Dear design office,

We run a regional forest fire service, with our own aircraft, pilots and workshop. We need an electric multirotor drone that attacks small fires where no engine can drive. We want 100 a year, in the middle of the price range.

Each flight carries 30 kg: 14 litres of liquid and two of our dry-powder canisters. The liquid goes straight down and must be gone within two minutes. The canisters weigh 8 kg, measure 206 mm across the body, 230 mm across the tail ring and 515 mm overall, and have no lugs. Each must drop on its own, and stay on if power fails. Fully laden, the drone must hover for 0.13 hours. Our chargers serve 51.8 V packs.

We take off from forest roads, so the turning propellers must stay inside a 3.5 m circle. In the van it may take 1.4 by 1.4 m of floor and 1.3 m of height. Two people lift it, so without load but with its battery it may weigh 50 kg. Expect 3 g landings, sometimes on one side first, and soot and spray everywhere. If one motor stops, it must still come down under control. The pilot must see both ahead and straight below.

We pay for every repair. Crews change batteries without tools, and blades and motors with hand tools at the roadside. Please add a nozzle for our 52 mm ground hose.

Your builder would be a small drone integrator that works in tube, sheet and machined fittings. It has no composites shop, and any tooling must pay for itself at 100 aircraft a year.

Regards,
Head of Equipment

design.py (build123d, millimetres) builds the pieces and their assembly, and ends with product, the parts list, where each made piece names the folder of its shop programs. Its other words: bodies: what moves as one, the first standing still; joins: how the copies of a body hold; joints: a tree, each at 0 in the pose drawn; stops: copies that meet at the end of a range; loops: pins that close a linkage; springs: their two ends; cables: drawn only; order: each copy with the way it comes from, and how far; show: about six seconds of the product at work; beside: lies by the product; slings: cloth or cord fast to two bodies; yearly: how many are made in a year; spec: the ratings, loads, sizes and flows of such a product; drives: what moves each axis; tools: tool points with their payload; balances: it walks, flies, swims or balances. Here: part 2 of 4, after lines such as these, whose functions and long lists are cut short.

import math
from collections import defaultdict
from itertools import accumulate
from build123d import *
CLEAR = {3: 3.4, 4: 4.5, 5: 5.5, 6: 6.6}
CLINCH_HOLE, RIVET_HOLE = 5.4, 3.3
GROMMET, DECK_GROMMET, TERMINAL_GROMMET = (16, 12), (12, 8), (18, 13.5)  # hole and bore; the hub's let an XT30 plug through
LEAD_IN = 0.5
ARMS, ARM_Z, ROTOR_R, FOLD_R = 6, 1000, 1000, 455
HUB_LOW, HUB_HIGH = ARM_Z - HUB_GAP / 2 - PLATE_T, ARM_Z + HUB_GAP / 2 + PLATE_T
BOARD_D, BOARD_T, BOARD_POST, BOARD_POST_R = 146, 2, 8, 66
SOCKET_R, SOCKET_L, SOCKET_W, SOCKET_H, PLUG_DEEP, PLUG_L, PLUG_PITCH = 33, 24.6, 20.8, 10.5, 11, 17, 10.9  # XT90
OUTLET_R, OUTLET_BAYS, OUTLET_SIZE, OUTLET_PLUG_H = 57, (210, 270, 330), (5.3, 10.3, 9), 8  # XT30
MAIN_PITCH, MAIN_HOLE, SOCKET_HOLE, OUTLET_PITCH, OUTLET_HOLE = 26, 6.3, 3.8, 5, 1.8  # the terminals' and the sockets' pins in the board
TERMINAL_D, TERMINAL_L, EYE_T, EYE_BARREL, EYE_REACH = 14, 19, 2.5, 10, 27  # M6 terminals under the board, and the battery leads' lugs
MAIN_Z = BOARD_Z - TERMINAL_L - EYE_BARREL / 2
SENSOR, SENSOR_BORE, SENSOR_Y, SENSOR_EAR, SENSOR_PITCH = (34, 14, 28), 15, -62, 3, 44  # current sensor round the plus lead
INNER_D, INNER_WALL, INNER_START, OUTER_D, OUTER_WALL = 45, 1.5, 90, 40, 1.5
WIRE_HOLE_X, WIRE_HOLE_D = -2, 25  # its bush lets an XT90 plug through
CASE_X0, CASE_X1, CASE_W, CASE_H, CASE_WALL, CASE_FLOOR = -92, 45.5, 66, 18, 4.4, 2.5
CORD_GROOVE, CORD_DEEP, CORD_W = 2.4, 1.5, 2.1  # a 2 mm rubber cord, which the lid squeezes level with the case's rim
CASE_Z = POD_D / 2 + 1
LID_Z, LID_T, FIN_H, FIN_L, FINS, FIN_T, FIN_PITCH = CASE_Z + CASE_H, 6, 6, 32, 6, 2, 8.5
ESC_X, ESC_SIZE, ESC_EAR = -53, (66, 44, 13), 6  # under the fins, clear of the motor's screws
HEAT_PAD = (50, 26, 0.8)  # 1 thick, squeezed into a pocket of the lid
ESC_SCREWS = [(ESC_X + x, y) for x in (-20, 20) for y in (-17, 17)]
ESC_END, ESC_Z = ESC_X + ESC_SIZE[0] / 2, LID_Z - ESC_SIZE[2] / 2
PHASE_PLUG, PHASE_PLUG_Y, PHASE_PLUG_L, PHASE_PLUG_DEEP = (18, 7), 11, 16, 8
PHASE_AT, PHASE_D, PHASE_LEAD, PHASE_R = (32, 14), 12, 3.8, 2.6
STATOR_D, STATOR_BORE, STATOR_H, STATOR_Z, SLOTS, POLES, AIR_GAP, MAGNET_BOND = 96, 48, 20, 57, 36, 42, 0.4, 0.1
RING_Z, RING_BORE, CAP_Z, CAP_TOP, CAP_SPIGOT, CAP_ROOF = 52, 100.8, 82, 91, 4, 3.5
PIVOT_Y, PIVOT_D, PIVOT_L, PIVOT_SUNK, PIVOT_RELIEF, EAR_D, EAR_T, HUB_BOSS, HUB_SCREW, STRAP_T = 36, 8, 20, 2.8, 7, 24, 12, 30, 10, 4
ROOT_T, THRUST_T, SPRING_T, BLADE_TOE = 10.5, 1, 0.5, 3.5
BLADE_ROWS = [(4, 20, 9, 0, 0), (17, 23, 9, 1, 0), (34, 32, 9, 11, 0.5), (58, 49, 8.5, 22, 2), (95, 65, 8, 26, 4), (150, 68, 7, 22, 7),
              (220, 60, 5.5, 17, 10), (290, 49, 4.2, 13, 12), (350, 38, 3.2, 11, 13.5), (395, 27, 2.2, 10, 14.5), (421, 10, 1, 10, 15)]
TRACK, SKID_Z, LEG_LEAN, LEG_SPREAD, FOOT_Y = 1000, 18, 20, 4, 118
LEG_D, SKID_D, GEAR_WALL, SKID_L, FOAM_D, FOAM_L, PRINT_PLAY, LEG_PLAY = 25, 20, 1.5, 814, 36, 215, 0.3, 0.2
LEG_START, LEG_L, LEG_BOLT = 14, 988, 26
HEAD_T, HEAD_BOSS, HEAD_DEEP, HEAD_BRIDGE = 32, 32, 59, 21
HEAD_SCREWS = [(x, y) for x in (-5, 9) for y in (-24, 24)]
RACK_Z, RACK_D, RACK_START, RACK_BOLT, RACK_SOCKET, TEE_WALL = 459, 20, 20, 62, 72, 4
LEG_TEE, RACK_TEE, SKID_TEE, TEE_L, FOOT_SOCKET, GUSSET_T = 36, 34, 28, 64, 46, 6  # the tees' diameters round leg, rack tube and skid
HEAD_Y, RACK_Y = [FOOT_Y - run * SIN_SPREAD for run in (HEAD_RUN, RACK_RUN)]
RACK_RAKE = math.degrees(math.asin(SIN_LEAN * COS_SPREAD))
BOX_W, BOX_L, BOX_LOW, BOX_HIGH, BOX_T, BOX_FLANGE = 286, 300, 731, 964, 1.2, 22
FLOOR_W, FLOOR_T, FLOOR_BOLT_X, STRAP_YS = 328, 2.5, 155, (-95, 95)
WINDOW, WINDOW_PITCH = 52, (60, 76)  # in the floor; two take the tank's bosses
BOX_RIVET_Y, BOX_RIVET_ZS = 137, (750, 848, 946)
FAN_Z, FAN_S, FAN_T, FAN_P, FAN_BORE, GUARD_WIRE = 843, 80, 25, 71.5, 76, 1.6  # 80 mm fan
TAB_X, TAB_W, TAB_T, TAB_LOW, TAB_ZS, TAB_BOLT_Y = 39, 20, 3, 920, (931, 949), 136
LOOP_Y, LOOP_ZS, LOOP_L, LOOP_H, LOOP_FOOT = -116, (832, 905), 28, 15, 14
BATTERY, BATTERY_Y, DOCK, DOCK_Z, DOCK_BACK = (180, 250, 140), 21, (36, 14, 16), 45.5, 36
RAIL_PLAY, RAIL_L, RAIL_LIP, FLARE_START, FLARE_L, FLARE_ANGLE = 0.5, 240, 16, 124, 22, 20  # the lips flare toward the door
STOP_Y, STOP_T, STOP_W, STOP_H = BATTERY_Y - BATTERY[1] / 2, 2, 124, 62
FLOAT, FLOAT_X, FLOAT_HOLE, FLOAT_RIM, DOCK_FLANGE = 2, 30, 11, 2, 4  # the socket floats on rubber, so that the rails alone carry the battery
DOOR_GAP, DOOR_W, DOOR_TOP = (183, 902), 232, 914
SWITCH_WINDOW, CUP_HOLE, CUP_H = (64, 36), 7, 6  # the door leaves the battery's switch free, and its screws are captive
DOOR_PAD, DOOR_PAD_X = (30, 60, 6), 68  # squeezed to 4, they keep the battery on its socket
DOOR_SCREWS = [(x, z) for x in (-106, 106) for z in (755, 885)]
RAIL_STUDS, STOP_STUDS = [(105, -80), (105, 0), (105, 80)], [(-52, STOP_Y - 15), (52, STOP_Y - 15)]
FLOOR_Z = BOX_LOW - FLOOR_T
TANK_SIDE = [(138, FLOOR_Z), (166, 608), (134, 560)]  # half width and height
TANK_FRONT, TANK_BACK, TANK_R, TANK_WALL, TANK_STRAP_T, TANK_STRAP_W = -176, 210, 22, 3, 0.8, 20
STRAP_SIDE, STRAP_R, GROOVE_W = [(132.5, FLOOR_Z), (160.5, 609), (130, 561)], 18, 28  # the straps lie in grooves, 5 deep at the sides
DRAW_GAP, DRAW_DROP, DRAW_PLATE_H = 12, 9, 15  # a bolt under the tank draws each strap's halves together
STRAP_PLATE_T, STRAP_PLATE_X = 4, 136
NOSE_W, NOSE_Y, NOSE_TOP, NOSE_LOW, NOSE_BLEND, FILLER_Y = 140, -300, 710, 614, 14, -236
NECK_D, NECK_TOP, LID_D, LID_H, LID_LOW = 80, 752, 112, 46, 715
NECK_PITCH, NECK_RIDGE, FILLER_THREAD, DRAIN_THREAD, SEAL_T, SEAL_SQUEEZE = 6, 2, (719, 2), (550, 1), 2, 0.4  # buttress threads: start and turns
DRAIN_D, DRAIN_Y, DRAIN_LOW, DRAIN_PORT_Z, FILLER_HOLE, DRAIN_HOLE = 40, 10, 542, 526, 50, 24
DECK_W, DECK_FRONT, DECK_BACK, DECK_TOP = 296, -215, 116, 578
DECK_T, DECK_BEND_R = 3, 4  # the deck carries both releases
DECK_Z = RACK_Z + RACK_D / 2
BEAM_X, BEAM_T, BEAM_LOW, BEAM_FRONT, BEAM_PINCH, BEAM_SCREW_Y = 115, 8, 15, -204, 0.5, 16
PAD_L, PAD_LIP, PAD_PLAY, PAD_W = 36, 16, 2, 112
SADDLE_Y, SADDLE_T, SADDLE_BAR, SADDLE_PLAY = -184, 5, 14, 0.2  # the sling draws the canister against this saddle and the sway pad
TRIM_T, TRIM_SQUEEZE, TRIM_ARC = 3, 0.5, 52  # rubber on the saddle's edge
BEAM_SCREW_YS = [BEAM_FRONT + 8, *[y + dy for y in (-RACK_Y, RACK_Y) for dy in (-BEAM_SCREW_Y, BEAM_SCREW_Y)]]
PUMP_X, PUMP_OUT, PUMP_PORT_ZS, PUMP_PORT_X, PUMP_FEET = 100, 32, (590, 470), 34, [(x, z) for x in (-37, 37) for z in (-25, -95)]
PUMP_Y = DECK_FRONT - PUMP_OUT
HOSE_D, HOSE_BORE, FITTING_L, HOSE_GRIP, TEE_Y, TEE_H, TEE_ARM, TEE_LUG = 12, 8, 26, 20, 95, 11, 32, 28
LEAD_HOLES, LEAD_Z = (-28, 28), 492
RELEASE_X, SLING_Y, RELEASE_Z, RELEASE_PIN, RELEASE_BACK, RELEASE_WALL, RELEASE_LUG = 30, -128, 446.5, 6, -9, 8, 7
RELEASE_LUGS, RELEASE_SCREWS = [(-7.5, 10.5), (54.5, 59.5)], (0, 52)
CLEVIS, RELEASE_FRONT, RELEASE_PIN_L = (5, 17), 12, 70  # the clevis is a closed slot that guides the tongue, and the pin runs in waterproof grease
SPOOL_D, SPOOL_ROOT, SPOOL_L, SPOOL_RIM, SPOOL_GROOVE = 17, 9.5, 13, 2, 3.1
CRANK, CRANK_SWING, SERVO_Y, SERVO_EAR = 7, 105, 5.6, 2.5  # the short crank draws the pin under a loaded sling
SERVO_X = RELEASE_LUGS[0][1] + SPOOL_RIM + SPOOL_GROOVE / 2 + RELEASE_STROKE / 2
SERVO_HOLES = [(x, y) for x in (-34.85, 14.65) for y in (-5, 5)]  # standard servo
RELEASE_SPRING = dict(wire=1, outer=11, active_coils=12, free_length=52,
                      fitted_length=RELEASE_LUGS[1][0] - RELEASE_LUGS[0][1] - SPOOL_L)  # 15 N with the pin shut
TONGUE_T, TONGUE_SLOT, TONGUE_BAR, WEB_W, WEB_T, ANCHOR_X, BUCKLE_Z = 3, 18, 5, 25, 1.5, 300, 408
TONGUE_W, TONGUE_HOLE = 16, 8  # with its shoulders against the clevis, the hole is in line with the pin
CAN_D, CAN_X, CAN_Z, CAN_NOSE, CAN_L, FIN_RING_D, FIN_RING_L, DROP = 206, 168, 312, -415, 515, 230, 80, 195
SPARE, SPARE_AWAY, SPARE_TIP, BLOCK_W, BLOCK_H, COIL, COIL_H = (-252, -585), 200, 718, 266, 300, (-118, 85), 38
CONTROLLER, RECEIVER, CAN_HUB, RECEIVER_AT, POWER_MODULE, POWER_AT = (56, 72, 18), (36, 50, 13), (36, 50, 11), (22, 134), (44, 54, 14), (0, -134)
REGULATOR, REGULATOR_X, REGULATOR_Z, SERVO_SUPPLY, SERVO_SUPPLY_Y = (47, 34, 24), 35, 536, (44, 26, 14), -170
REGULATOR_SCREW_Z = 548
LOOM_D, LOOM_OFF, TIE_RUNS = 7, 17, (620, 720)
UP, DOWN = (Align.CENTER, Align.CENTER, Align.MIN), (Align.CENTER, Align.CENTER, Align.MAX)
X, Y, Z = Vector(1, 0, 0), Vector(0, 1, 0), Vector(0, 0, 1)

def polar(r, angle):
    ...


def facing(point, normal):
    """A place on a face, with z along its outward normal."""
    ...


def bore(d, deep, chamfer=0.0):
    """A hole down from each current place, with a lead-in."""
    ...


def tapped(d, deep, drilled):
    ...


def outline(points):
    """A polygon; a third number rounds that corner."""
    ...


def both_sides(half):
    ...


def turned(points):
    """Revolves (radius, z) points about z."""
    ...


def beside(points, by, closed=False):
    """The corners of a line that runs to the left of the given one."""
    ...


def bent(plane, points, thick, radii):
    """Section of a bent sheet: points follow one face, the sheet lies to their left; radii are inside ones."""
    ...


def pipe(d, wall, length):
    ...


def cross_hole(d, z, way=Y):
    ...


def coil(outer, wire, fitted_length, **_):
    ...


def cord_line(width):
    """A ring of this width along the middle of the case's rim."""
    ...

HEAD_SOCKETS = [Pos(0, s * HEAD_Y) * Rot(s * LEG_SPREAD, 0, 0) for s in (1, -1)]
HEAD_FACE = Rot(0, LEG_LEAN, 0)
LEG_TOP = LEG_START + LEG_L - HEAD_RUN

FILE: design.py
def make_leg_head():
    """x stands square to the legs' plane; the slanted face seats under the hub."""
    def at(y, z, r=0):
        return (*tuple((HEAD_SOCKETS[0] * Pos(0, y, z)).position)[1:], r)

    half = [at(HEAD_BOSS / 2, 10), at(HEAD_BOSS / 2, -HEAD_DEEP, 1), at(-HEAD_BOSS / 2, -HEAD_DEEP, 1), at(-HEAD_BOSS / 2, -HEAD_BRIDGE, 8)]
    with BuildPart() as p:
        extrude(Plane.YZ * outline(both_sides(half)), amount=HEAD_T / 2, both=True)
        split(bisect_by=Plane(HEAD_FACE), keep=Keep.BOTTOM)
        with Locations([s * facing((0, 0, -HEAD_DEEP), -Z) for s in HEAD_SOCKETS]):
            bore(LEG_D + LEG_PLAY, HEAD_DEEP + LEG_TOP, LEAD_IN)
        with Locations([s * facing((HEAD_T / 2, 0, LEG_TOP - LEG_BOLT), X) for s in HEAD_SOCKETS]):
            bore(CLEAR[4], HEAD_T)
        with Locations([HEAD_FACE * Pos(x, y) for x, y in HEAD_SCREWS]):
            tapped(5, 10.5, 13)
    return p.part


def bolt_boss(place, across):
    with Locations(place):
        Cylinder(6, across + 1)


def make_skid_tee():
    """The skid runs along y, the leg leans toward -y."""
    leg = Rot(LEG_SPREAD, 0, 0)
    bolts = [(facing((0, 0, 0), X), SKID_TEE), (leg * facing((0, 0, LEG_START + LEG_BOLT), X), LEG_TEE)]
    with BuildPart() as p:
        with Locations(facing((0, 0, 0), Y)):
            Cylinder(SKID_TEE / 2, TEE_L)
        with Locations(leg):
            Cone(SKID_TEE / 2 - 2, LEG_TEE / 2, LEG_START, align=UP)
        with Locations(leg * Pos(0, 0, LEG_START)):
            Cylinder(LEG_TEE / 2, FOOT_SOCKET, align=UP)
        gussets = outline(both_sides([(TEE_L / 2 - 2, 6), (TEE_L / 2 - 2, SKID_TEE / 2 + 2), (LEG_TEE / 2 - 2, LEG_START + FOOT_SOCKET - 2)]))
        extrude(leg * (Plane.YZ * gussets), amount=GUSSET_T / 2, both=True)  # take the drag of a running landing
        for place, across in bolts:
            bolt_boss(place, across)
        with Locations(facing((0, TEE_L / 2, 0), Y)):
            bore(SKID_D + PRINT_PLAY, TEE_L, LEAD_IN)
        with Locations(leg * Pos(0, 0, LEG_START + FOOT_SOCKET)):
            bore(LEG_D + PRINT_PLAY, FOOT_SOCKET, LEAD_IN)
        with Locations([place for place, _ in bolts]):
            Cylinder(CLEAR[4] / 2, 40, mode=Mode.SUBTRACT)
    return p.part


RACK_ARM = Rot(0, 90 - RACK_RAKE, 0)


def make_rack_tee():
    """The leg runs along z, the rack tube leaves toward +x."""
    bolts = [(facing((0, 0, 0), Y), LEG_TEE), (RACK_ARM * facing((0, 0, RACK_BOLT), Y), RACK_TEE)]
    with BuildPart() as p:
        Cylinder(LEG_TEE / 2, TEE_L)
        with Locations(RACK_ARM):
            Cylinder(RACK_TEE / 2, RACK_SOCKET, align=UP)
        for place, across in bolts:
            bolt_boss(place, across)
        with Locations((0, 0, TEE_L / 2)):
            bore(LEG_D + PRINT_PLAY, TEE_L, LEAD_IN)
        with Locations(RACK_ARM * Pos(0, 0, RACK_SOCKET)):
            bore(RACK_D + PRINT_PLAY, RACK_SOCKET - RACK_START, LEAD_IN)
        with Locations([place for place, _ in bolts]):
            Cylinder(CLEAR[4] / 2, 40, mode=Mode.SUBTRACT)
    return p.part


# ================================================================ box (its pieces are drawn where they stand)
INSIDE = BOX_W / 2 - BOX_T
END_BEND = (Plane.XY, [(-INSIDE, BOX_FLANGE - BOX_L / 2), (-INSIDE, -BOX_L / 2), (INSIDE, -BOX_L / 2), (INSIDE, BOX_FLANGE - BOX_L / 2)], BOX_T, [BOX_T] * 2)
SIDE_BEND = (Plane.XZ, [(INSIDE, BOX_HIGH), (INSIDE, BOX_LOW), (FLOOR_W / 2, BOX_LOW)], BOX_T, [BOX_T])
TAB_BEND = (Plane.YZ, [(TAB_BOLT_Y - 10, HUB_LOW - TAB_T), (BOX_L / 2, HUB_LOW - TAB_T), (BOX_L / 2, TAB_LOW)], TAB_T, [TAB_T])
LOOP_BEND = (Plane.XZ, [(0, LOOP_L / 2 + LOOP_FOOT), (0, LOOP_L / 2 - BOX_T), (LOOP_H, LOOP_L / 2 - BOX_T), (LOOP_H, BOX_T - LOOP_L / 2),
                        (0, BOX_T - LOOP_L / 2), (0, -LOOP_L / 2 - LOOP_FOOT)],
             BOX_T, [BOX_T] * 4)
RAIL_X, RAIL_TOP = BATTERY[0] / 2 + RAIL_PLAY, BOX_LOW + BATTERY[2] + RAIL_PLAY
RAIL_BEND = (Plane.XZ, [(RAIL_X - RAIL_LIP, RAIL_TOP), (RAIL_X, RAIL_TOP), (RAIL_X, BOX_LOW), (RAIL_X + 22, BOX_LOW)], BOX_T, [BOX_T] * 2)
FLARE_W = RAIL_LIP - 2 * BOX_T
STOP_BEND = (Plane.YZ, [(STOP_Y - 25, BOX_LOW), (STOP_Y, BOX_LOW), (STOP_Y, BOX_LOW + STOP_H)], STOP_T, [STOP_T])
FLOAT_STUDS = [(x, STOP_Y, BOX_LOW + DOCK_Z) for x in (-FLOAT_X, FLOAT_X)]
FAN_SCREWS = [(x, FAN_Z + z) for x in (-FAN_P / 2, FAN_P / 2) for z in (-FAN_P / 2, FAN_P / 2)]
TAB_SCREWS = [(x, z) for x in (-TAB_X, TAB_X) for z in TAB_ZS]
LOOP_RIVETS = (-LOOP_L / 2 - 8, LOOP_L / 2 + 8)


def end_wall():
    with BuildPart() as p:
        extrude(Pos(0, 0, BOX_LOW) * bent(*END_BEND), amount=BOX_HIGH - BOX_LOW)
        with Locations([facing((BOX_W / 2, -BOX_RIVET_Y, z), X) for z in BOX_RIVET_ZS]):
            bore(RIVET_HOLE, BOX_W)
        with Locations([facing((x, -BOX_L / 2, z), -Y) for x, z in TAB_SCREWS]):
            bore(CLINCH_HOLE, BOX_T)
    return p.part


def make_box_front():
    with BuildPart() as p:
        add(end_wall())
        for d, points in ((FAN_BORE, [(0, FAN_Z)]), (CLEAR[4], FAN_SCREWS)):
            with Locations([facing((x, -BOX_L / 2, z), -Y) for x, z in points]):
                bore(d, BOX_T)
    return p.part


def make_box_back():
    with BuildPart() as p:
        add(end_wall())
        with BuildSketch(Plane.XZ.offset(BOX_L / 2 - BOX_T)):  # the battery's way in
            with Locations((0, BOX_LOW)):
                RectangleRounded(DOOR_GAP[0], 2 * (DOOR_GAP[1] - BOX_LOW), 6)
            with Locations(DOOR_SCREWS):
                Circle(CLINCH_HOLE / 2)
        extrude(amount=BOX_T, mode=Mode.SUBTRACT)
    return p.part


def make_box_side():
    with BuildPart() as p:
        extrude(bent(*SIDE_BEND), amount=BOX_L / 2 - 3, both=True)
        with BuildSketch(Plane.YZ.offset(INSIDE)):
            with Locations((0, BOX_HIGH)):
                RectangleRounded(150, 110, 10)  # round the leg head
            with Locations([(y, z) for y in (-BOX_RIVET_Y, BOX_RIVET_Y) for z in BOX_RIVET_ZS]):
                Circle(RIVET_HOLE / 2)
        extrude(amount=BOX_T, mode=Mode.SUBTRACT)
        with Locations([(FLOOR_BOLT_X, y, BOX_LOW + BOX_T) for y in (*STRAP_YS, 0)]):
            bore(CLEAR[5], BOX_T)
    return p.part


def make_looped_box_side():
    with BuildPart() as p:
        add(make_box_side())
        with Locations([facing((BOX_W / 2, -LOOP_Y, z + dz), X) for z in LOOP_ZS for dz in LOOP_RIVETS]):
            bore(RIVET_HOLE, BOX_T)
    return p.part


def make_strap_loop():
    with BuildPart() as p:
        extrude(bent(*LOOP_BEND), amount=6, both=True)
        with Locations([facing((BOX_T, 0, z), X) for z in LOOP_RIVETS]):
            bore(RIVET_HOLE, BOX_T)
    return p.part


def make_box_tab():
    with BuildPart() as p:
        extrude(bent(*TAB_BEND), amount=TAB_W / 2, both=True)
        fillet(p.edges().filter_by(Axis.Y).group_by(Axis.Z)[0], TAB_W / 2 - 1)
        with Locations([facing((0, BOX_L / 2 + TAB_T, z), Y) for z in TAB_ZS]):
            bore(CLEAR[4], TAB_T)
        with Locations((0, TAB_BOLT_Y, HUB_LOW)):
            bore(CLEAR[5], TAB_T)
    return p.part


FLOOR_BOLTS = [(x, y) for x in (-FLOOR_BOLT_X, FLOOR_BOLT_X) for y in (*STRAP_YS, 0)]
FLOOR_STUDS = [*[(s * x, y) for s in (1, -1) for x, y in RAIL_STUDS], *STOP_STUDS]


def make_box_floor():
    with BuildPart() as p:
        with BuildSketch():
            RectangleRounded(FLOOR_W, BOX_L, 3)
            for d, points in ((CLEAR[5], FLOOR_BOLTS), (4, FLOOR_STUDS)):
                with Locations(points):
                    Circle(d / 2, mode=Mode.SUBTRACT)
            with GridLocations(*WINDOW_PITCH, 3, 3):
                RectangleRounded(WINDOW, WINDOW, 8, mode=Mode.SUBTRACT)
        extrude(amount=FLOOR_T)
    return p.part


def plain_rail():
    with BuildPart() as p:
        extrude(bent(*RAIL_BEND), amount=RAIL_L / 2, both=True)
        with BuildSketch(Plane.YZ.offset(RAIL_X)):
            with Locations((0, (BOX_LOW + RAIL_TOP) / 2)), GridLocations(110, 1, 2, 1):
                RectangleRounded(90, 104, 12)
        extrude(amount=BOX_T, mode=Mode.SUBTRACT)
        with Locations([(x, y, BOX_LOW + BOX_T) for x, y in RAIL_STUDS]):
            bore(CLEAR[4] + 0.5, BOX_T)
    return p.part


def make_battery_rail():
    """Flared at both ends, so that it fits either side."""
    run, rise = polar(FLARE_L, FLARE_ANGLE)
    line = [(RAIL_L / 2, RAIL_TOP), (FLARE_START, RAIL_TOP), (FLARE_START + run, RAIL_TOP + rise)]
    with BuildPart() as flare:
        extrude(bent(Plane.YZ.offset(RAIL_X - RAIL_LIP), line, BOX_T, [BOX_T]), amount=FLARE_W)
        mirror(about=Plane.XZ)
    with BuildPart() as p:
        add([plain_rail(), flare.part])
    return p.part


def make_battery_stop():
    with BuildPart() as p:
        extrude(bent(*STOP_BEND), amount=STOP_W / 2, both=True)
        chamfer(p.edges().filter_by(Axis.Y).group_by(Axis.Z)[-1], 20)
        with Locations([(x, y, BOX_LOW + STOP_T) for x, y in STOP_STUDS]):
            bore(CLEAR[4] + 0.5, STOP_T)
        with Locations([facing(at, Y) for at in FLOAT_STUDS]):
            bore(4, STOP_T)
        with BuildSketch(Plane.XZ.offset(-STOP_Y)):
            with Locations((0, BOX_LOW + DOCK_Z)):
                RectangleRounded(DOCK[0] + 2 * FLOAT, DOCK[2] + 2 * FLOAT, FLOAT)
        extrude(amount=STOP_T, mode=Mode.SUBTRACT)
    return p.part


def make_battery_door():
    """Flat; y counts from the ground."""
    with BuildPart() as p:
        with BuildSketch():
            with Locations((0, (BOX_LOW + DOOR_TOP) / 2)):
                RectangleRounded(DOOR_W, DOOR_TOP - BOX_LOW, 6)
            with Locations(DOOR_SCREWS):
                Circle(CUP_HOLE / 2, mode=Mode.SUBTRACT)
            with Locations((0, BOX_LOW + DOCK_Z)):
                RectangleRounded(*SWITCH_WINDOW, 8, mode=Mode.SUBTRACT)
            with Locations((0, FAN_Z + 10)), GridLocations(14, 1, 11, 1):
                SlotOverall(70, 6, rotation=90, mode=Mode.SUBTRACT)  # the fan draws its air in here
        extrude(amount=BOX_T)
    return p.part


def make_door_pad():
    with BuildPart() as p:
        with BuildSketch():
            RectangleRounded(*DOOR_PAD[:2], 6)
        extrude(amount=DOOR_PAD[2])
    return p.part


# ================================================================ tank
def rounded_block(first, second, r, inset):
    """What two prisms (plane, corners) have in common, with all edges rounded."""
    with BuildPart() as p:
        for (plane, points), mode in ((first, Mode.ADD), (second, Mode.INTERSECT)):
            extrude(plane * outline(beside(points, r, closed=True)), amount=ARM_Z, both=True, mode=mode)
        offset(amount=r - inset, kind=Kind.ARC)
    return p.part


def neck_thread(d, start, turns, play=0.0):
    """The ridge of a moulded neck, turn by turn; with play, the groove of its cap."""
    root, crest = d / 2 - 0.5, d / 2 + NECK_RIDGE + play
    section = Plane.XZ * outline([(root, -1.6 - play), (crest, -0.6 - play), (crest, 0.6 + play), (root, 2 + play)])
    ridge = Solid.sweep(section.face(), Edge.make_helix(NECK_PITCH, NECK_PITCH, d / 2), is_frenet=True)
    return [Pos(0, 0, start + NECK_PITCH * k) * Rot(0, 0, 45) * ridge for k in range(turns)]


def strap_groove(inset):
    """What a strap's groove takes from the tank's outside, or with inset from its inside."""
    (top_x, top_z), (wide_x, wide_z), low = STRAP_SIDE
    corners = both_sides([(top_x - (wide_x - top_x) / 10, top_z + (top_z - wide_z) / 10), (wide_x, wide_z), low])
    with BuildLine(Plane.XZ) as way:
        FilletPolyline(corners, radius=STRAP_R)
    start, along = way.line @ 0, way.line % 0
    half = GROOVE_W / 2 + inset
    with BuildPart() as p:
        with BuildSketch(Plane(start, x_dir=Y, z_dir=along)):
            add(outline(both_sides([(half, -inset, 3 + inset), (half + 2, 12)])))
        sweep(path=way.line)
    return p.part


def tank_body(inset):
    """The tank's outside, or with inset its inside."""
    plan = both_sides([(88, TANK_FRONT), (200, TANK_FRONT + 70), (200, TANK_BACK - 70), (100, TANK_BACK)])
    nose_plan = both_sides([(26, NOSE_Y), (NOSE_W / 2 - 6, NOSE_Y + 30), (NOSE_W / 2 + 16, TANK_FRONT + 70)])
    nose_side = [(NOSE_Y + 24, NOSE_LOW), (NOSE_Y + 62, NOSE_LOW), (TANK_FRONT - 8, NOSE_LOW - 36), (0, NOSE_LOW - 36), (0, NOSE_TOP), (NOSE_Y - 9, NOSE_TOP),
                 (NOSE_Y - 9, NOSE_LOW + 66)]  # the chin leaves an arch under the cap; a hollow there would lock the mould
    floor, seat = TANK_SIDE[2][1] + inset, LID_LOW - 3.5 - inset

    def boss(y, r, root, end, edge, blend=0.0):
        """Upright, with a rounded end; blend flares it into the wall at its root."""
        r, back = r - inset, root - math.copysign(1, end - root)
        flare = [(r + blend + 1, back), (r + blend + 1, root), (r, root, blend)] if blend else [(r, back)]
        revolve(Pos(0, y) * (Plane.XZ * outline([(0, back), *flare, (r, end, edge - inset), (0, end)])), Axis((0, y, 0), Z))

    with BuildPart() as p:
        add(rounded_block((Plane.XZ, both_sides(TANK_SIDE[::-1])), (Plane.XY, plan), TANK_R, inset))
        add(rounded_block((Plane.XY, nose_plan), (Plane.YZ, nose_side), TANK_R - 4, inset))
        fillet(p.edges(Select.NEW), NOSE_BLEND + inset)
        with Locations([(0, y) for y in STRAP_YS]):
            add(strap_groove(inset), mode=Mode.SUBTRACT)
        fillet(p.edges(Select.NEW), 6 - inset)
        boss(FILLER_Y, LID_D / 2 + 2, seat - 30, seat, 6)  # the cap's seat
        with Locations([(0, y, FLOOR_Z - 1 - inset) for y in (-WINDOW_PITCH[1], WINDOW_PITCH[1])]):
            Cone(WINDOW / 2 + 0.5 - 0.4 * inset, WINDOW / 2 - 2.5 - 0.4 * inset, 3, align=UP)  # sit in the floor's windows
        boss(FILLER_Y, NECK_D / 2, seat, NECK_TOP - inset, 6, 0.5 + inset)
        boss(DRAIN_Y, DRAIN_D / 2, floor, DRAIN_LOW + inset, 6, 0.5 + inset)
        for y, d, thread in () if inset else ((FILLER_Y, NECK_D, FILLER_THREAD), (DRAIN_Y, DRAIN_D, DRAIN_THREAD)):
            for ridge in neck_thread(d, *thread):
                add(Pos(0, y) * ridge)
    return p.part


def make_tank():
    with BuildPart() as p:
        add(tank_body(0))
        add(tank_body(TANK_WALL), mode=Mode.SUBTRACT)
        for d, at in ((FILLER_HOLE, facing((0, FILLER_Y, NECK_TOP), Z)), (DRAIN_HOLE, facing((0, DRAIN_Y, DRAIN_LOW), -Z))):
            with Locations(at):
                bore(d, 2 * TANK_WALL)
    return p.part


DRAW_Z = STRAP_SIDE[-1][1] - TANK_STRAP_T - DRAW_DROP
TANK_STRAP_BEND = (Plane.XZ, [(FLOOR_W / 2, FLOOR_Z), *STRAP_SIDE, (DRAW_GAP / 2, STRAP_SIDE[-1][1]), (DRAW_GAP / 2, DRAW_Z - DRAW_PLATE_H / 2)],
                   TANK_STRAP_T, [1.5, STRAP_R, STRAP_R, 1.5])


def make_tank_strap():
    """Half of a strap, from its foot under the floor to the draw bolt."""
    with BuildPart() as p:
        extrude(bent(*TANK_STRAP_BEND), amount=TANK_STRAP_W / 2, both=True)
        with Locations((FLOOR_BOLT_X, 0, FLOOR_Z)):
            bore(CLEAR[5], TANK_STRAP_T)
        with Locations(facing((DRAW_GAP / 2, 0, DRAW_Z), -X)):
            bore(CLEAR[6], TANK_STRAP_T)
    return p.part


def make_draw_plate():
    """Backs the strap's lug under the draw bolt."""
    with BuildPart() as p:
        with BuildSketch():
            RectangleRounded(TANK_STRAP_W, DRAW_PLATE_H, 2)
            Circle(CLEAR[6] / 2, mode=Mode.SUBTRACT)
        extrude(amount=STRAP_PLATE_T)
    return p.part


def make_strap_plate():
    """Keeps a strap's foot from peeling; its bolt passes through the origin."""
    with BuildPart() as p:
        with BuildSketch():
            with Locations((STRAP_PLATE_X - FLOOR_BOLT_X, 0)):
                RectangleRounded(FLOOR_W / 2 - STRAP_PLATE_X, TANK_STRAP_W, 2, align=(Align.MIN, Align.CENTER))
            Circle(CLEAR[5] / 2, mode=Mode.SUBTRACT)
        extrude(amount=STRAP_PLATE_T)
    return p.part


# ================================================================ rack
DECK_BEND = (Plane.YZ, [(DECK_FRONT, DECK_TOP), (DECK_FRONT, DECK_Z), (DECK_BACK, DECK_Z)], DECK_T, [DECK_BEND_R])
PUMPS = [Pos(PUMP_X, PUMP_Y, PUMP_PORT_ZS[0]), Pos(-PUMP_X, PUMP_Y, PUMP_PORT_ZS[1]) * Rot(0, 180, 0)]
STATIONS = [Pos(0, SLING_Y, RELEASE_Z) * Rot(0, 0, turn) * Pos(RELEASE_X, 0) for turn in (0, 180)]
SERVO_AT = Pos(SERVO_X, SERVO_Y, DECK_Z + DECK_T + SERVO_EAR - RELEASE_Z) * Rot(0, 180, 0)
BEAM_SCREWS = [(x, y) for x in (-BEAM_X, BEAM_X) for y in BEAM_SCREW_YS]
PUMP_SCREWS = [tuple((at * Pos(x, 0, z)).position)[::2] for at in PUMPS for x, z in PUMP_FEET]
REGULATOR_SCREWS = [(x, REGULATOR_SCREW_Z) for x in (-REGULATOR_X, REGULATOR_X)]
SERVO_SCREWS = [tuple((at * SERVO_AT * Pos(x, y)).position)[:2] for at in STATIONS for x, y in SERVO_HOLES]
BODY_SCREWS = [tuple((at * Pos(x, RELEASE_BACK - RELEASE_WALL / 2)).position)[:2] for at in STATIONS for x in RELEASE_SCREWS]


def make_rack_deck():
    with BuildPart() as p:
        extrude(bent(*DECK_BEND), amount=DECK_W / 2, both=True)
        with BuildSketch(Plane.XY.offset(DECK_Z)):
            for d, points in ((CLINCH_HOLE, BEAM_SCREWS), (CLEAR[3], SERVO_SCREWS), (CLEAR[4], [*BODY_SCREWS, (0, TEE_Y - TEE_LUG)])):
                with Locations(points):
                    Circle(d / 2)
            with Locations([tuple((at * SERVO_AT * Pos(-10.1, 0)).position)[:2] for at in STATIONS]):
                Rectangle(41, 20.6)
            with Locations((0, -8)), GridLocations(116, 1, 2, 1):
                RectangleRounded(96, 116, 14)
            with Locations([(x, y) for x in (-68, 68) for y in (-178, 82)]):
                RectangleRounded(64, 42, 10)
            with Locations([(x, SADDLE_Y + 8) for x in (-DECK_W / 2, DECK_W / 2)]):
                RectangleRounded(44, DECK_BACK - DECK_FRONT, 10, align=(Align.CENTER, Align.MIN))
        extrude(amount=DECK_T, mode=Mode.SUBTRACT)
        fillet(p.edges().filter_by(Axis.Y).group_by(Axis.Z)[-1] + p.edges().filter_by(Axis.Z).group_by(Axis.Y)[-1], 6)
        for d, points in ((CLEAR[4], PUMP_SCREWS), (CLEAR[3], REGULATOR_SCREWS), (DECK_GROMMET[0], [(x, LEAD_Z) for x in LEAD_HOLES])):
            with Locations([facing((x, DECK_FRONT, z), -Y) for x, z in points]):
                bore(d, DECK_T)
    return p.part


def make_rack_beam():
    """Flat; x runs from nose to tail, and the rack's tubes cross it at y = 0. Its screws pinch them against the deck."""
    top, step = RACK_D / 2, -RACK_Y - 2 * BEAM_SCREW_Y
    with BuildPart() as p:
        with BuildSketch():
            add(outline([(BEAM_FRONT, top), (BEAM_FRONT, -BEAM_LOW, 2), (DECK_BACK - 6, -BEAM_LOW, 2), (DECK_BACK - 6, top - BEAM_PINCH),
                         (step, top - BEAM_PINCH),
                         (BEAM_FRONT + 16, top)]))
            with Locations([(y, top) for y in (-RACK_Y, RACK_Y)]):
                SlotOverall(2 * RACK_D, RACK_D, rotation=90, mode=Mode.SUBTRACT)
            with Locations((SADDLE_Y, top)):
                Rectangle(SADDLE_T + SADDLE_PLAY, 2 * SADDLE_BAR, mode=Mode.SUBTRACT)
            for y, length in ((-144, 44), (-32, 56), (32, 56)):
                with Locations((y, (top - BEAM_LOW) / 2)):
                    SlotOverall(length, 12, mode=Mode.SUBTRACT)
        extrude(amount=BEAM_T)
        with Locations([facing((y, -BEAM_LOW, BEAM_T / 2), -Y) for y in BEAM_SCREW_YS]):
            bore(CLEAR[4], 2 * RACK_D)
    return p.part


SADDLE_R = CAN_D / 2 + TRIM_T - TRIM_SQUEEZE


def make_saddle_bar():
    """Flat; y counts from the ground. It is halved into both beams under the deck, and has a saddle for each canister."""
    inner, low = BEAM_X + BEAM_T / 2 + SADDLE_PLAY, CAN_Z + CAN_D / 2 - 15
    outer = 2 * CAN_X - inner
    with BuildPart() as p:
        with BuildSketch():
            add(outline(both_sides([(inner, DECK_Z - SADDLE_BAR), (inner, low), (outer, low), (outer, low + 17, 4), (inner + 12, DECK_Z, 12)])))
            with Locations((0, CAN_Z)), GridLocations(2 * CAN_X, 1, 2, 1):
                Circle(SADDLE_R, mode=Mode.SUBTRACT)
            with Locations((0, 436)), GridLocations(2 * (inner + 21), 1, 2, 1):
                Circle(10, mode=Mode.SUBTRACT)
        extrude(amount=SADDLE_T)
    return p.part


def make_sway_pad():
    """Bonded on the rear rack tube. The sling draws the canister's tail ring up into it, between two lips that keep it from sliding out."""
    seat, rear = CAN_Z + FIN_RING_D / 2 - RACK_Z, CAN_NOSE + CAN_L - RACK_Y + PAD_PLAY
    front, low = rear - FIN_RING_L - 2 * PAD_PLAY, seat - PAD_LIP
    with BuildPart() as p:
        with Locations(facing((0, 0, 0), X)):
            Cylinder(SKID_TEE / 2, PAD_L)
        extrude(Plane.XZ * outline(both_sides([(PAD_L / 2 - 3, 0), (PAD_L / 2 - 3, -14, 4), (PAD_W / 2, -38, 4), (PAD_W / 2, -50)])), amount=5, both=True)
        extrude(Plane.YZ * outline([(0, 0), (front - 8, seat + 8, 4), (front - 8, low, 2), (rear + 8, low, 2), (rear + 8, seat + 8, 4)]), amount=8, both=True)
        with Locations(facing((0, front, CAN_Z - RACK_Z), Y)):
            Cylinder(FIN_RING_D / 2, rear - front, align=UP, mode=Mode.SUBTRACT)
        mouth = outline([(front, low + 5), (front - 3, low), (rear + 3, low), (rear, low + 5)])
        extrude(Plane.YZ * mouth, amount=8, both=True, mode=Mode.SUBTRACT)
        with Locations(facing((PAD_L / 2, 0, 0), X)):
            bore(RACK_D + PRINT_PLAY, PAD_L, LEAD_IN)
    return p.part


def clevis_slot():
    with BuildSketch() as s:
        RectangleRounded(*CLEVIS, 2)
    return s.sketch


def make_release_body():
    """The pin runs along x; the clevis is at the origin."""
    x0, x1, top = RELEASE_LUGS[0][0], RELEASE_LUGS[-1][1], DECK_Z - RELEASE_Z
    with BuildPart() as p:
        with Locations((x0, RELEASE_BACK, -RELEASE_LUG)):
            Box(x1 - x0, RELEASE_WALL, top + RELEASE_LUG, align=(Align.MIN, Align.MAX, Align.MIN))
        for a, b in RELEASE_LUGS:
            with Locations((a, RELEASE_BACK, 0)):
                Box(b - a, RELEASE_FRONT - RELEASE_BACK, 2 * RELEASE_LUG, align=(Align.MIN, Align.MIN, Align.CENTER))
        extrude(clevis_slot(), amount=RELEASE_LUG, both=True, mode=Mode.SUBTRACT)
        with Locations(facing((x1, 0, 0), X)):
            bore(RELEASE_PIN + 0.1, x1 - x0, LEAD_IN)
        with Locations([(x, RELEASE_BACK - RELEASE_WALL / 2, top) for x in RELEASE_SCREWS]):
            tapped(4, 9.5, 12)
    return p.part


SPOOL_SCREW = (SPOOL_RIM + SPOOL_GROOVE + SPOOL_L) / 2


def make_release_spool():
    with BuildPart() as p:
        turned([(0, 0), (SPOOL_D / 2, 0), (SPOOL_D / 2, SPOOL_RIM), (SPOOL_ROOT / 2, SPOOL_RIM), (SPOOL_ROOT / 2, SPOOL_RIM + SPOOL_GROOVE),
                (SPOOL_D / 2, SPOOL_RIM + SPOOL_GROOVE),
                (SPOOL_D / 2, SPOOL_L), (0, SPOOL_L)])
        with Locations((0, 0, SPOOL_L)):
            bore(RELEASE_PIN + 0.03, SPOOL_L, 0.3)
        with Locations(facing((-SPOOL_D / 2, 0, SPOOL_SCREW), -X)):
            bore(3, SPOOL_D / 2)
    return p.part


def make_release_spring():
    return coil(**RELEASE_SPRING)


def make_sling_tongue():
    """Flat; the release pin passes through the origin. Its shoulders stop it as it is pushed into the clevis."""
    low, hang = -TONGUE_SLOT - 2 - TONGUE_BAR, (TONGUE_HOLE - RELEASE_PIN) / 2
    shoulder = -RELEASE_LUG - hang
    with BuildPart() as p:
        with BuildSketch():
            add(outline(both_sides([(TONGUE_W / 2, 7.5, 6), (TONGUE_W / 2, shoulder, 0.4), (WEB_W / 2 + 5, shoulder, 2), (WEB_W / 2 + 5, low, 4)])))
            with Locations((0, -hang)):
                Circle(TONGUE_HOLE / 2, mode=Mode.SUBTRACT)
            with Locations((0, -TONGUE_SLOT)):
                RectangleRounded(WEB_W + 2, 4, 1, mode=Mode.SUBTRACT)
        extrude(amount=TONGUE_T)
    return p.part


NOZZLE_TAIL = [(25, 0), (26, 1), (26, COIL_H), (44, COIL_H), (46, COIL_H + 2), (46, 74)]
NOZZLE_TIP, NOZZLE_GROOVES, NOZZLE_ROOT = [(9, 163), (10, 162), (10, 108), (22, 96), (36, 92), (36, 84), (46, 74)], [(50, 53), (64, 67)], 43
SHANK_GROOVES, SHANK_ROOT = [(z, z + 5) for z in (6, 16, 26)], 24.5  # the 52 mm hose is bound into these with wire
NOZZLE_BORE = [(22, 0), (21, 1), (21, 84), (6, 84)]


def make_nozzle():
    with BuildPart() as p:
        turned([*NOZZLE_TAIL, *NOZZLE_TIP[-2::-1], (NOZZLE_BORE[-1][0], NOZZLE_TIP[0][1]), *NOZZLE_BORE[::-1]])
        for grooves, root in ((NOZZLE_GROOVES, NOZZLE_ROOT), (SHANK_GROOVES, SHANK_ROOT)):
            for a, b in grooves:
                revolve(Plane.XZ * outline([(root, a), (50, a), (50, b), (root, b)]), Axis.Z, mode=Mode.SUBTRACT)
    return p.part


# ================================================================ bought parts
SHOULDER_SCREWS = {6: (5, 9.5, 3.9, 2.4, 10, 4.5), 8: (6, 11, 4.6, 2.6, 13, 5.5)}  # thread, neck and head, each across and long


def code_of(piece):
    kind, size = STANDARD[piece].split()
    return kind, *[float(v) for v in size.lstrip("M").split("x")]

def make_screw(piece):
    kind, d, length = code_of(piece)
    wide, high = {"ISO4762": (1.5 * d + 1, d), "ISO7380": (1.9 * d, 0.55 * d), "ISO10642": (2.24 * d, 0), "ISO4026": (d, 0)}[kind]
    tip = 0.12 * d
    head = {"ISO4762": [(d / 2, 0), (wide / 2, 0), (wide / 2, 0.9 * high), (0.45 * wide, high)], "ISO10642": [(d / 2, -0.62 * d), (wide / 2, 0)],
            "ISO4026": [(d / 2, 0)],
            "ISO7380": [(d / 2, 0), (wide / 2, 0), (wide / 2, 0.15 * high), (0.45 * wide, 0.4 * high), (0.2 * wide, high)]}[kind]
    with BuildPart() as p:
        turned([(0, -length), (d / 2 - tip, -length), (d / 2, tip - length), *head, (0, high)])
        with BuildSketch(Plane.XY.offset(high)):
            RegularPolygon({"ISO4762": 0.4, "ISO4026": 0.25}.get(kind, 0.31) * d, 6, major_radius=False)
        extrude(amount=-0.55 * d if kind == "ISO4762" else -0.33 * d, mode=Mode.SUBTRACT)
    return p.part


def make_nut(piece):
    d = code_of(piece)[1]
    flats, body, high = {3: (5.5, 2.4, 4), 4: (7, 3.2, 5), 5: (8, 4.7, 6.2), 6: (10, 5.2, 7)}[d]
    with BuildPart() as p:
        with BuildSketch():
            RegularPolygon(flats / 2, 6, major_radius=False)
        extrude(amount=body)
        with Locations((0, 0, body)):
            Cone(0.47 * flats, 0.4 * flats, high - body, align=UP)
        Cylinder(d / 2, high, align=UP, mode=Mode.SUBTRACT)
    return p.part


def make_pin(d, length):
    with BuildPart() as p:
        Cylinder(d / 2, length, align=UP)
        chamfer(p.edges().filter_by(GeomType.CIRCLE), d / 10)
    return p.part


def make_ring(outer, inner, high):
    with BuildPart() as p:
        pipe(outer, (outer - inner) / 2, high)
    return p.part


def make_clinch_nut():
    with BuildPart() as p:
        turned([(2, -0.9), (2.7, -0.9), (2.7, 0), (3.95, 0), (3.95, 2), (2, 2)])
    return p.part


def make_stud(length):
    with BuildPart() as p:
        turned([(0, 0), (2, 0), (2, length - 0.5), (1.5, length), (0, length)])
    return p.part


def make_rivet(grip):
    with BuildPart() as p:
        turned([(0, 0.6), (1, 0.6), (1, 1.3), (2.2, 1.05), (3.35, 0.45), (3.35, 0), (1.6, 0), (1.6, -grip), (2.3, -grip - 0.3), (2.3, -grip - 1.5),
                (1.5, -grip - 3.2), (0, -grip - 3.2)])
    return p.part


def make_standoff(length):
    with BuildPart() as p:
        Cylinder(3.245, length, align=UP)
        chamfer(p.edges().filter_by(GeomType.CIRCLE), 0.44)
        with BuildSketch():
            RegularPolygon(2.75, 6, major_radius=False, rotation=30)
            Circle(1.5, mode=Mode.SUBTRACT)
        extrude(amount=length, mode=Mode.INTERSECT)
    return p.part


def make_shoulder_screw(d, length):
    """ISO 7379; the shoulder's end lies on z = 0."""
    m, thread_l, neck_d, neck_l, head_d, head_h = SHOULDER_SCREWS[d]
    with BuildPart() as p:
        turned([(0, -thread_l), (0.4 * m, -thread_l), (m / 2, 0.1 * m - thread_l), (m / 2, -neck_l), (neck_d / 2, -neck_l), (neck_d / 2, 0), (d / 2, 0),
                (d / 2, length),
                (head_d / 2, length), (head_d / 2, length + head_h - 0.5), (head_d / 2 - 0.5, length + head_h), (0, length + head_h)])
        with BuildSketch(Plane.XY.offset(length + head_h)):
            RegularPolygon(d / 4, 6, major_radius=False)
        extrude(amount=-0.4 * d, mode=Mode.SUBTRACT)
    return p.part


THUMB_L = CUP_H + 7


def make_thumb_screw():
    with BuildPart() as p:
        turned([(0, -THUMB_L), (1.6, -THUMB_L), (2, 0.4 - THUMB_L), (2, 0), (7.6, 0), (8, 0.4), (8, 3.1), (7.6, 3.5), (0, 3.5)])
        with PolarLocations(8, 24):
            Box(0.6, 0.6, 8, rotation=(0, 0, 45), mode=Mode.SUBTRACT)
    return p.part


def make_screw_cup():
    """Pressed into the door; it keeps its thumb screw."""
    shank = (CUP_HOLE + 0.06) / 2
    with BuildPart() as p:
        turned([(2.2, -1.1), (shank, -1.1), (shank, 0), (5, 0), (5, CUP_H), (2.2, CUP_H)])
    return p.part


def make_grommet(hole, passage, sheet):
    r, inner = hole / 2, passage / 2
    with BuildPart() as p:
        turned([(inner, 2, 0.4), (r + 2, 2, 0.8), (r + 2, 0), (r, 0), (r, -sheet), (r + 0.8, -sheet), (r + 0.8, -sheet - 0.6), (r - 0.4, -sheet - 3),
                (inner, -sheet - 3)])
    return p.part


PHASES = [polar(PHASE_R, 120 * phase) for phase in range(3)]


def make_phase_seal():
    """Shuts the lid round the three phase leads."""
    r = PHASE_D / 2 + 0.45
    with BuildPart() as p:
        turned([(0, -1), (r + 1.3, -1), (r + 1.3, 0), (r, 0), (r, LID_T - 1.5), (r - 0.9, LID_T), (0, LID_T)])
        with Locations([(x, y, LID_T) for x, y in PHASES]):
            bore(PHASE_LEAD, LID_T + 1)
    return p.part


def make_lid_cord():
    """As the lid squeezes it into the groove of the case's rim."""
    with BuildPart() as p:
        with BuildSketch():
            add(cord_line(CORD_W))
        extrude(amount=CORD_DEEP)
    return p.part


def make_heat_pad():
    with BuildPart() as p:
        with BuildSketch():
            RectangleRounded(*HEAT_PAD[:2], 3)
        extrude(amount=HEAT_PAD[2])
    return p.part


def make_float_bush():
    """Stands on the battery stop and carries the socket's flange in its groove."""
    r, high = FLOAT_HOLE / 2, DOCK_FLANGE + 2 * FLOAT_RIM
    with BuildPart() as p:
        turned([(3, 0), (r, 0), (r + 0.8, FLOAT_RIM - 0.6), (r + 0.8, FLOAT_RIM), (r, FLOAT_RIM), (r, high - FLOAT_RIM), (r + 1.5, high - FLOAT_RIM),
                (r + 1.5, high), (3, high)])
    return p.part


def make_float_sleeve():
    r, high = FLOAT_HOLE / 2 + 1.5, DOCK_FLANGE + 2 * FLOAT_RIM
    with BuildPart() as p:
        turned([(2.15, 0), (3, 0), (3, high), (r, high), (r, high + 1), (2.15, high + 1)])
    return p.part


def make_saddle_trim():
    """About the canister's axis, which is z; its middle lies on +y."""
    r, half = SADDLE_R - TRIM_T, SADDLE_T / 2
    section = outline([(r, -half - 2, 1.5), (SADDLE_R + 5, -half - 2), (SADDLE_R + 5, -half), (SADDLE_R, -half), (SADDLE_R, half), (SADDLE_R + 5, half),
                       (SADDLE_R + 5, half + 2), (r, half + 2, 1.5)])
    with BuildPart() as p:
        revolve(Rot(0, 0, 90 - TRIM_ARC / 2) * (Plane.XZ * section), Axis.Z, TRIM_ARC)
    return p.part


def make_lead_bush():
    """Lines the leads' way from the arm tube into the controller's case."""
    r, deep = WIRE_HOLE_D / 2 + 0.2, CASE_FLOOR + CASE_Z - OUTER_D / 2 + OUTER_WALL
    with BuildPart() as p:
        turned([(r - 1.6, 1.2, 0.5), (r + 1.8, 1.2), (r + 1.8, 0), (r, 0), (r, 1 - deep), (r - 0.6, -deep), (r - 1.6, -deep)])
    return p.part


def make_skid_plug():
    with BuildPart() as p:
        turned([(0, 3), (SKID_D / 2, 3, 1.5), (SKID_D / 2, 0), (SKID_D / 2 - GEAR_WALL + 0.3, 0), (SKID_D / 2 - GEAR_WALL + 0.3, -10), (8, -11), (7, -11),
                (7, 0), (0, 0)])
    return p.part


def make_cable_tie():
    """Round a leg and the loom that lies along it."""
    def loop(grow):
        with BuildSketch() as s:
            Circle(LEG_D / 2 + grow)
            add(outline([(3, -12 - grow), (LOOM_OFF + LOOM_D / 2 + 1 + grow, -4 - grow, 3), (LOOM_OFF + LOOM_D / 2 + 1 + grow, 4 + grow, 3), (3, 12 + grow)]))
        return s.sketch

    with BuildPart() as p:
        with BuildSketch():
            add(loop(1.2))
            with Locations((-LEG_D / 2 - 3, 0)):
                Rectangle(5, 7)
            add(loop(0), mode=Mode.SUBTRACT)
        extrude(amount=4.8)
    return p.part


def make_stator_core():
    with BuildPart() as p:
        with BuildSketch(Plane.XY.offset(STATOR_Z)):
            Circle(STATOR_D / 2)
            Circle(STATOR_BORE / 2, mode=Mode.SUBTRACT)
            add([Rot(0, 0, 360 / SLOTS * k) * slot for slot in [outline([(30, -1), (46, -2.4), (46.6, -0.9), (49, -0.9), (49, 0.9), (46.6, 0.9), (46, 2.4),
                                                                         (30, 1)])] for k in range(SLOTS)],
                mode=Mode.SUBTRACT)
        extrude(amount=STATOR_H)
    return p.part


def make_stator_winding():
    with BuildPart() as p:
        with BuildSketch(Plane.XY.offset(STATOR_Z)):
            add([Rot(0, 0, 360 / SLOTS * k) * slot for slot in [outline([(31, -1), (45, -2.2), (45, 2.2), (31, 1)])] for k in range(SLOTS)])
        extrude(amount=STATOR_H)
        for z, way in ((STATOR_Z, -1), (STATOR_Z + STATOR_H, 1)):  # the end turns
            turned([(30.5, z), (45.5, z), (45.5, z + 4 * way, 3), (30.5, z + 4 * way, 3)])
    return p.part


def make_magnet_ring():
    with BuildPart() as p:
        with BuildSketch(Plane.XY.offset(STATOR_Z)):
            Circle((RING_BORE - MAGNET_BOND) / 2)
            Circle(STATOR_D / 2 + AIR_GAP, mode=Mode.SUBTRACT)
            with PolarLocations(STATOR_D / 2 + AIR_GAP, POLES):
                Rectangle(2.8, 1, mode=Mode.SUBTRACT)
        extrude(amount=STATOR_H)
    return p.part


def blade(hand):
    """Along +x from its pivot; hand 1 turns anticlockwise, seen from above, and leads with its raised +y edge."""
    sections = []
    for s, chord, thick, angle, drop in BLADE_ROWS:
        foil = min(angle / 20, 1) if s < 60 else 1
        place = Pos(s, 0, -drop) * Rot(hand * angle, 0, 0)
        points = [(place * Pos(0, chord / 2 * c, thick / 2 * h * (1 + 0.6 * foil * hand * c) / (1 + 0.14 * foil) + 0.025 * foil * chord * h * h)).position
                  for c, h in [polar(1, 22.5 * k) for k in range(17)]]
        sections.append(Wire([Edge.make_spline(half, parameters=list(range(9))) for half in (points[:9], points[8:])]))
    with BuildPart() as p:
        add(Solid.make_loft(sections))
        Cylinder(EAR_D / 2 + 1, ROOT_T)
        Cylinder(PIVOT_D / 2 + 0.05, ROOT_T, mode=Mode.SUBTRACT)
    return p.part


def make_anticlockwise_blade():
    return blade(1)


def make_clockwise_blade():
    return blade(-1)


def make_module(length, width, high, r=3):
    with BuildPart() as p:
        with BuildSketch():
            RectangleRounded(length, width, r)
        extrude(amount=high)
        chamfer(p.edges().group_by(Axis.Z)[-1], 0.8)
    return p.part


def make_flight_controller():
    with BuildPart() as p:
        add(make_module(*CONTROLLER, 5))
        with Locations((0, 0, CONTROLLER[2])), GridLocations(CONTROLLER[0] - 12, 1, 2, 1):
            Box(6, CONTROLLER[1] - 14, 4, mode=Mode.SUBTRACT)  # rows of spare sockets
    return p.part


def make_speed_controller():
    """Hangs under the lid, whose underside is z = 0; the motor's plug enters its outer end."""
    length, width, high = ESC_SIZE
    with BuildPart() as p:
        with Locations(Pos(ESC_X, 0) * Rot(180, 0, 0)):
            add(make_module(length, width, high))
        with Locations([facing((x, y, -high), -Z) for x, y in ESC_SCREWS]):
            bore(6.4, high - ESC_EAR)
            bore(CLEAR[3], high)
        socket = Pos(ESC_END, PHASE_PLUG_Y, -high / 2) * (Plane.YZ * keyed(PHASE_PLUG[0] - 1.6, PHASE_PLUG[1] - 1.6))
        extrude(socket, amount=-PHASE_PLUG_DEEP, mode=Mode.SUBTRACT)
    return p.part


def make_phase_plug():
    with BuildPart() as p:
        extrude(Plane.YZ * keyed(*PHASE_PLUG), amount=PHASE_PLUG_L)
        extrude(Plane.YZ * keyed(PHASE_PLUG[0] - 1.6, PHASE_PLUG[1] - 1.6), amount=-PHASE_PLUG_DEEP)
    return p.part


REGULATOR_HOLE = (0, REGULATOR_Z - REGULATOR_SCREW_Z)


def make_pump_regulator():
    with BuildPart() as p:
        add(make_module(*REGULATOR))
        with Locations(facing((*REGULATOR_HOLE, 0), -Z)):
            tapped(3, 6, 7)
    return p.part


def make_main_terminal():
    """Hangs from the board's underside, which is z = 0; a spanner holds its flats."""
    with BuildPart() as p:
        Cylinder(MAIN_HOLE / 2 - 0.15, BOARD_T + 1, align=UP)
        Cylinder(TERMINAL_D / 2, TERMINAL_L, align=DOWN)
        with Locations(facing((0, 0, -TERMINAL_L), -Z)):
            tapped(6, 12, 14)
        with Locations((0, 0, -TERMINAL_L)), GridLocations(TERMINAL_D + 2, 1, 2, 1):
            Box(4, TERMINAL_D, 4, align=UP, mode=Mode.SUBTRACT)
    return p.part


def make_cable_lug():
    """Its palm lies under z = 0, and its barrel points toward -y."""
    with BuildPart() as p:
        with BuildSketch():
            with Locations((0, -4)):
                RectangleRounded(TERMINAL_D - 1, TERMINAL_D + 7, 3)
            Circle(3.2, mode=Mode.SUBTRACT)
        extrude(amount=-EYE_T)
        with Locations(facing((0, -EYE_REACH, -EYE_BARREL / 2 + 0.1), -Y)):
            Cylinder(EYE_BARREL / 2, 16, align=DOWN)
            bore(7.6, 14)
    return p.part


def make_current_sensor():
    """Hangs under z = 0; the lead passes along y."""
    with BuildPart() as p:
        Box(*SENSOR, align=DOWN)
        fillet(p.edges().filter_by(Axis.Y).group_by(Axis.Z)[0], 8)
        with BuildSketch():
            SlotCenterToCenter(SENSOR_PITCH, 9)
            with GridLocations(SENSOR_PITCH, 1, 2, 1):
                Circle(CLEAR[3] / 2, mode=Mode.SUBTRACT)
        extrude(amount=-SENSOR_EAR)
        cross_hole(SENSOR_BORE, MAIN_Z - HUB_LOW)
    return p.part


def make_battery():
    with BuildPart() as p:
        Box(*BATTERY, align=UP)
        fillet(p.edges().filter_by(Axis.Z), 8)
        fillet(p.edges().group_by(Axis.Z)[-1], 3)
        with BuildSketch(Plane.XZ.offset(-90)):  # handle
            with Locations((0, BATTERY[2])):
                RectangleRounded(120, 56, 12)
            with Locations((0, BATTERY[2] + 9)):
                RectangleRounded(96, 18, 4, mode=Mode.SUBTRACT)
        extrude(amount=16)
        with Locations((0, -BATTERY[1] / 2, DOCK_Z)):
            Box(DOCK[0] + 0.4, 2 * DOCK[1] + 1, DOCK[2] + 0.4, mode=Mode.SUBTRACT)
        chamfer(p.edges(Select.LAST).group_by(Axis.Y)[0], 1.5)
        with Locations(facing((0, BATTERY[1] / 2, DOCK_Z), Y)):
            Cylinder(9, 2, align=UP)  # its switch
    return p.part


def make_battery_socket():
    """The battery slides along z onto its nose; z = 0 is the battery's end."""
    flange = -STOP_T - FLOAT_RIM
    with BuildPart() as p:
        with Locations((0, 0, flange)):
            Box(DOCK[0], DOCK[2], DOCK[1] - flange, align=UP)
            Box(DOCK[0] + 4, DOCK[2] + 6, DOCK_BACK + flange, align=DOWN)
        chamfer(p.edges().group_by(Axis.Z)[-1], 2)
        with BuildSketch(Plane.XY.offset(flange)):
            RectangleRounded(2 * FLOAT_X + 18, DOCK[2] + 6, 5)
            with GridLocations(2 * FLOAT_X, 1, 2, 1):
                Circle(FLOAT_HOLE / 2, mode=Mode.SUBTRACT)
        extrude(amount=-DOCK_FLANGE)
    return p.part


def keyed(width, high):
    """Section of an XT plug: two corners are cut off."""
    w, h = width / 2, high / 2
    return outline([(-w, -h), (w - 0.6 * h, -h), (w, -0.4 * h), (w, 0.4 * h), (w - 0.6 * h, h), (-w, h)])


def make_motor_socket():
    with BuildPart() as p:
        with Locations((-2.5, 0, 0)):
            Box(SOCKET_L + 2.5, SOCKET_W, SOCKET_H, align=(Align.MIN, Align.CENTER, Align.MIN))
        extrude(Pos(SOCKET_L, 0, SOCKET_H / 2) * (Plane.YZ * keyed(SOCKET_W - 2.4, SOCKET_H - 2.4)), amount=-PLUG_DEEP, mode=Mode.SUBTRACT)
    return p.part


def make_motor_plug():
    with BuildPart() as p:
        extrude(Plane.YZ * keyed(SOCKET_W - 0.8, SOCKET_H - 0.8), amount=PLUG_L)
        extrude(Plane.YZ * keyed(SOCKET_W - 2.4, SOCKET_H - 2.4), amount=-PLUG_DEEP)
    return p.part


def make_outlet_socket():
    with BuildPart() as p:
        extrude(keyed(OUTLET_SIZE[1], OUTLET_SIZE[0]), amount=OUTLET_SIZE[2])
        extrude(Pos(0, 0, OUTLET_SIZE[2]) * keyed(OUTLET_SIZE[1] - 1.4, OUTLET_SIZE[0] - 1.4), amount=-5, mode=Mode.SUBTRACT)
    return p.part


def make_outlet_plug():
    with BuildPart() as p:
        extrude(keyed(OUTLET_SIZE[1], OUTLET_SIZE[0]), amount=OUTLET_PLUG_H)
        extrude(keyed(OUTLET_SIZE[1] - 1.4, OUTLET_SIZE[0] - 1.4), amount=-5)
    return p.part


def make_fan_frame():
    with BuildPart() as p:
        with BuildSketch(Plane.XY, Plane.XY.offset(FAN_T - 4)):
            RectangleRounded(FAN_S, FAN_S, 3.5)
        extrude(amount=4)
        Cylinder(FAN_S / 2 - 0.2, FAN_T, align=UP)
        Cylinder(38.2, FAN_T, align=UP, mode=Mode.SUBTRACT)
        Cylinder(17.5, 3, align=UP)
        with PolarLocations(27.5, 4):
            Box(23, 4.2, 3, align=UP)
        with GridLocations(FAN_P, FAN_P, 2, 2):
            Cylinder(2.15, FAN_T, align=UP, mode=Mode.SUBTRACT)
    return p.part


def make_fan_impeller():
    with BuildPart() as p:
        with Locations((0, 0, 3.4)):
            Cylinder(17.5, FAN_T - 4, align=UP)
        with PolarLocations(26, 7), Locations(Pos(0, 0, 14) * Rot(42, 0, 0)):
            Box(20, 24, 1.2)
    return p.part


def make_fan_guard():
    with BuildPart() as p:
        with BuildSketch():
            for r in (38, 31, 24, 17, 10):
                Circle(r + GUARD_WIRE / 2)
                Circle(r - GUARD_WIRE / 2, mode=Mode.SUBTRACT)
            with PolarLocations(29, 4, 45):
                Rectangle(39, GUARD_WIRE)
            with GridLocations(FAN_P, FAN_P, 2, 2):
                Circle(4.3)
                Circle(2.5, mode=Mode.SUBTRACT)
        extrude(amount=GUARD_WIRE)
    return p.part


CAP_PLAY = 0.3


def make_tank_cap():
    top, inner = NECK_TOP - LID_LOW + SEAL_T - SEAL_SQUEEZE, NECK_D / 2 + CAP_PLAY
    with BuildPart() as p:
        turned([(inner, 0), (inner + 5, 0), (inner + 5, top - 2), (LID_D / 2 - 6, top - 2), (LID_D / 2 - 6, 0), (LID_D / 2 - 3, 0), (LID_D / 2 - 3, 22),
                (LID_D / 2, 24),
                (LID_D / 2, LID_H, 4), (LID_D / 2 - 10, LID_H), (LID_D / 2 - 12, LID_H - 4), (10, LID_H - 4), (10, LID_H), (1, LID_H), (1, top),
                (inner, top)])  # vented at its middle
        for groove in neck_thread(NECK_D, FILLER_THREAD[0] - LID_LOW - 2 * NECK_PITCH, FILLER_THREAD[1] + 3, CAP_PLAY):
            add(groove, mode=Mode.SUBTRACT)
        with Locations((0, 0, 24)), PolarLocations(LID_D / 2 + 5, 12, 15):
            Cylinder(8, LID_H, align=UP, mode=Mode.SUBTRACT)
        with Locations((0, -LID_D / 2 + 1, -3)):
            Box(16, 8, 8, align=UP)  # eye of its tether
    return p.part


def make_outlet_cap():
    """Screws on the tank's drain; the origin lies between its two push-in ports."""
    mouth, inner = DRAIN_LOW - DRAIN_PORT_Z + 16, DRAIN_D / 2 + CAP_PLAY
    seat = DRAIN_LOW - DRAIN_PORT_Z - SEAL_T + SEAL_SQUEEZE
    with BuildPart() as p:
        turned([(0, -11), (16, -11, 3), (16, 8), (25, 12), (25, mouth), (inner, mouth), (inner, seat), (11, seat), (11, -6), (0, -6)])
        for groove in neck_thread(DRAIN_D, DRAIN_THREAD[0] - DRAIN_PORT_Z - NECK_PITCH, DRAIN_THREAD[1] + 2, CAP_PLAY):
            add(groove, mode=Mode.SUBTRACT)
        with Locations([facing((s * 14, 0, 0), s * X) for s in (1, -1)]):
            Cylinder(10, TEE_ARM + 8 - 14, align=UP)
        with Locations([facing((s * (TEE_ARM + 8), 0, 0), s * X) for s in (1, -1)]):
            bore(HOSE_D, HOSE_GRIP)
            bore(HOSE_BORE, TEE_ARM + 8)
    return p.part


def make_cap_seal():
    return make_ring(NECK_D + 2 * CAP_PLAY, FILLER_HOLE, SEAL_T)


def make_outlet_seal():
    return make_ring(DRAIN_D + 2 * CAP_PLAY, DRAIN_HOLE - 2, SEAL_T)


def make_delivery_tee():
    with BuildPart() as p:
        Box(2 * TEE_H, 2 * TEE_H, 2 * TEE_H)
        with Locations([facing(way * TEE_H, way) for way in (X, -X, Y)]):
            Cylinder(10, TEE_ARM - TEE_H, align=UP)
        with Locations((0, 0, -TEE_H)):
            Box(16, TEE_LUG + 7, 4, align=(Align.CENTER, Align.MAX, Align.MIN))
        Box(12, 12, 12, mode=Mode.SUBTRACT)
        with Locations([facing(way * TEE_ARM, way) for way in (X, -X, Y)]):
            bore(HOSE_D, HOSE_GRIP)
            bore(HOSE_BORE, TEE_ARM - 5)
        with Locations((0, -TEE_LUG, 0)):
            bore(CLEAR[4], TEE_H)
    return p.part
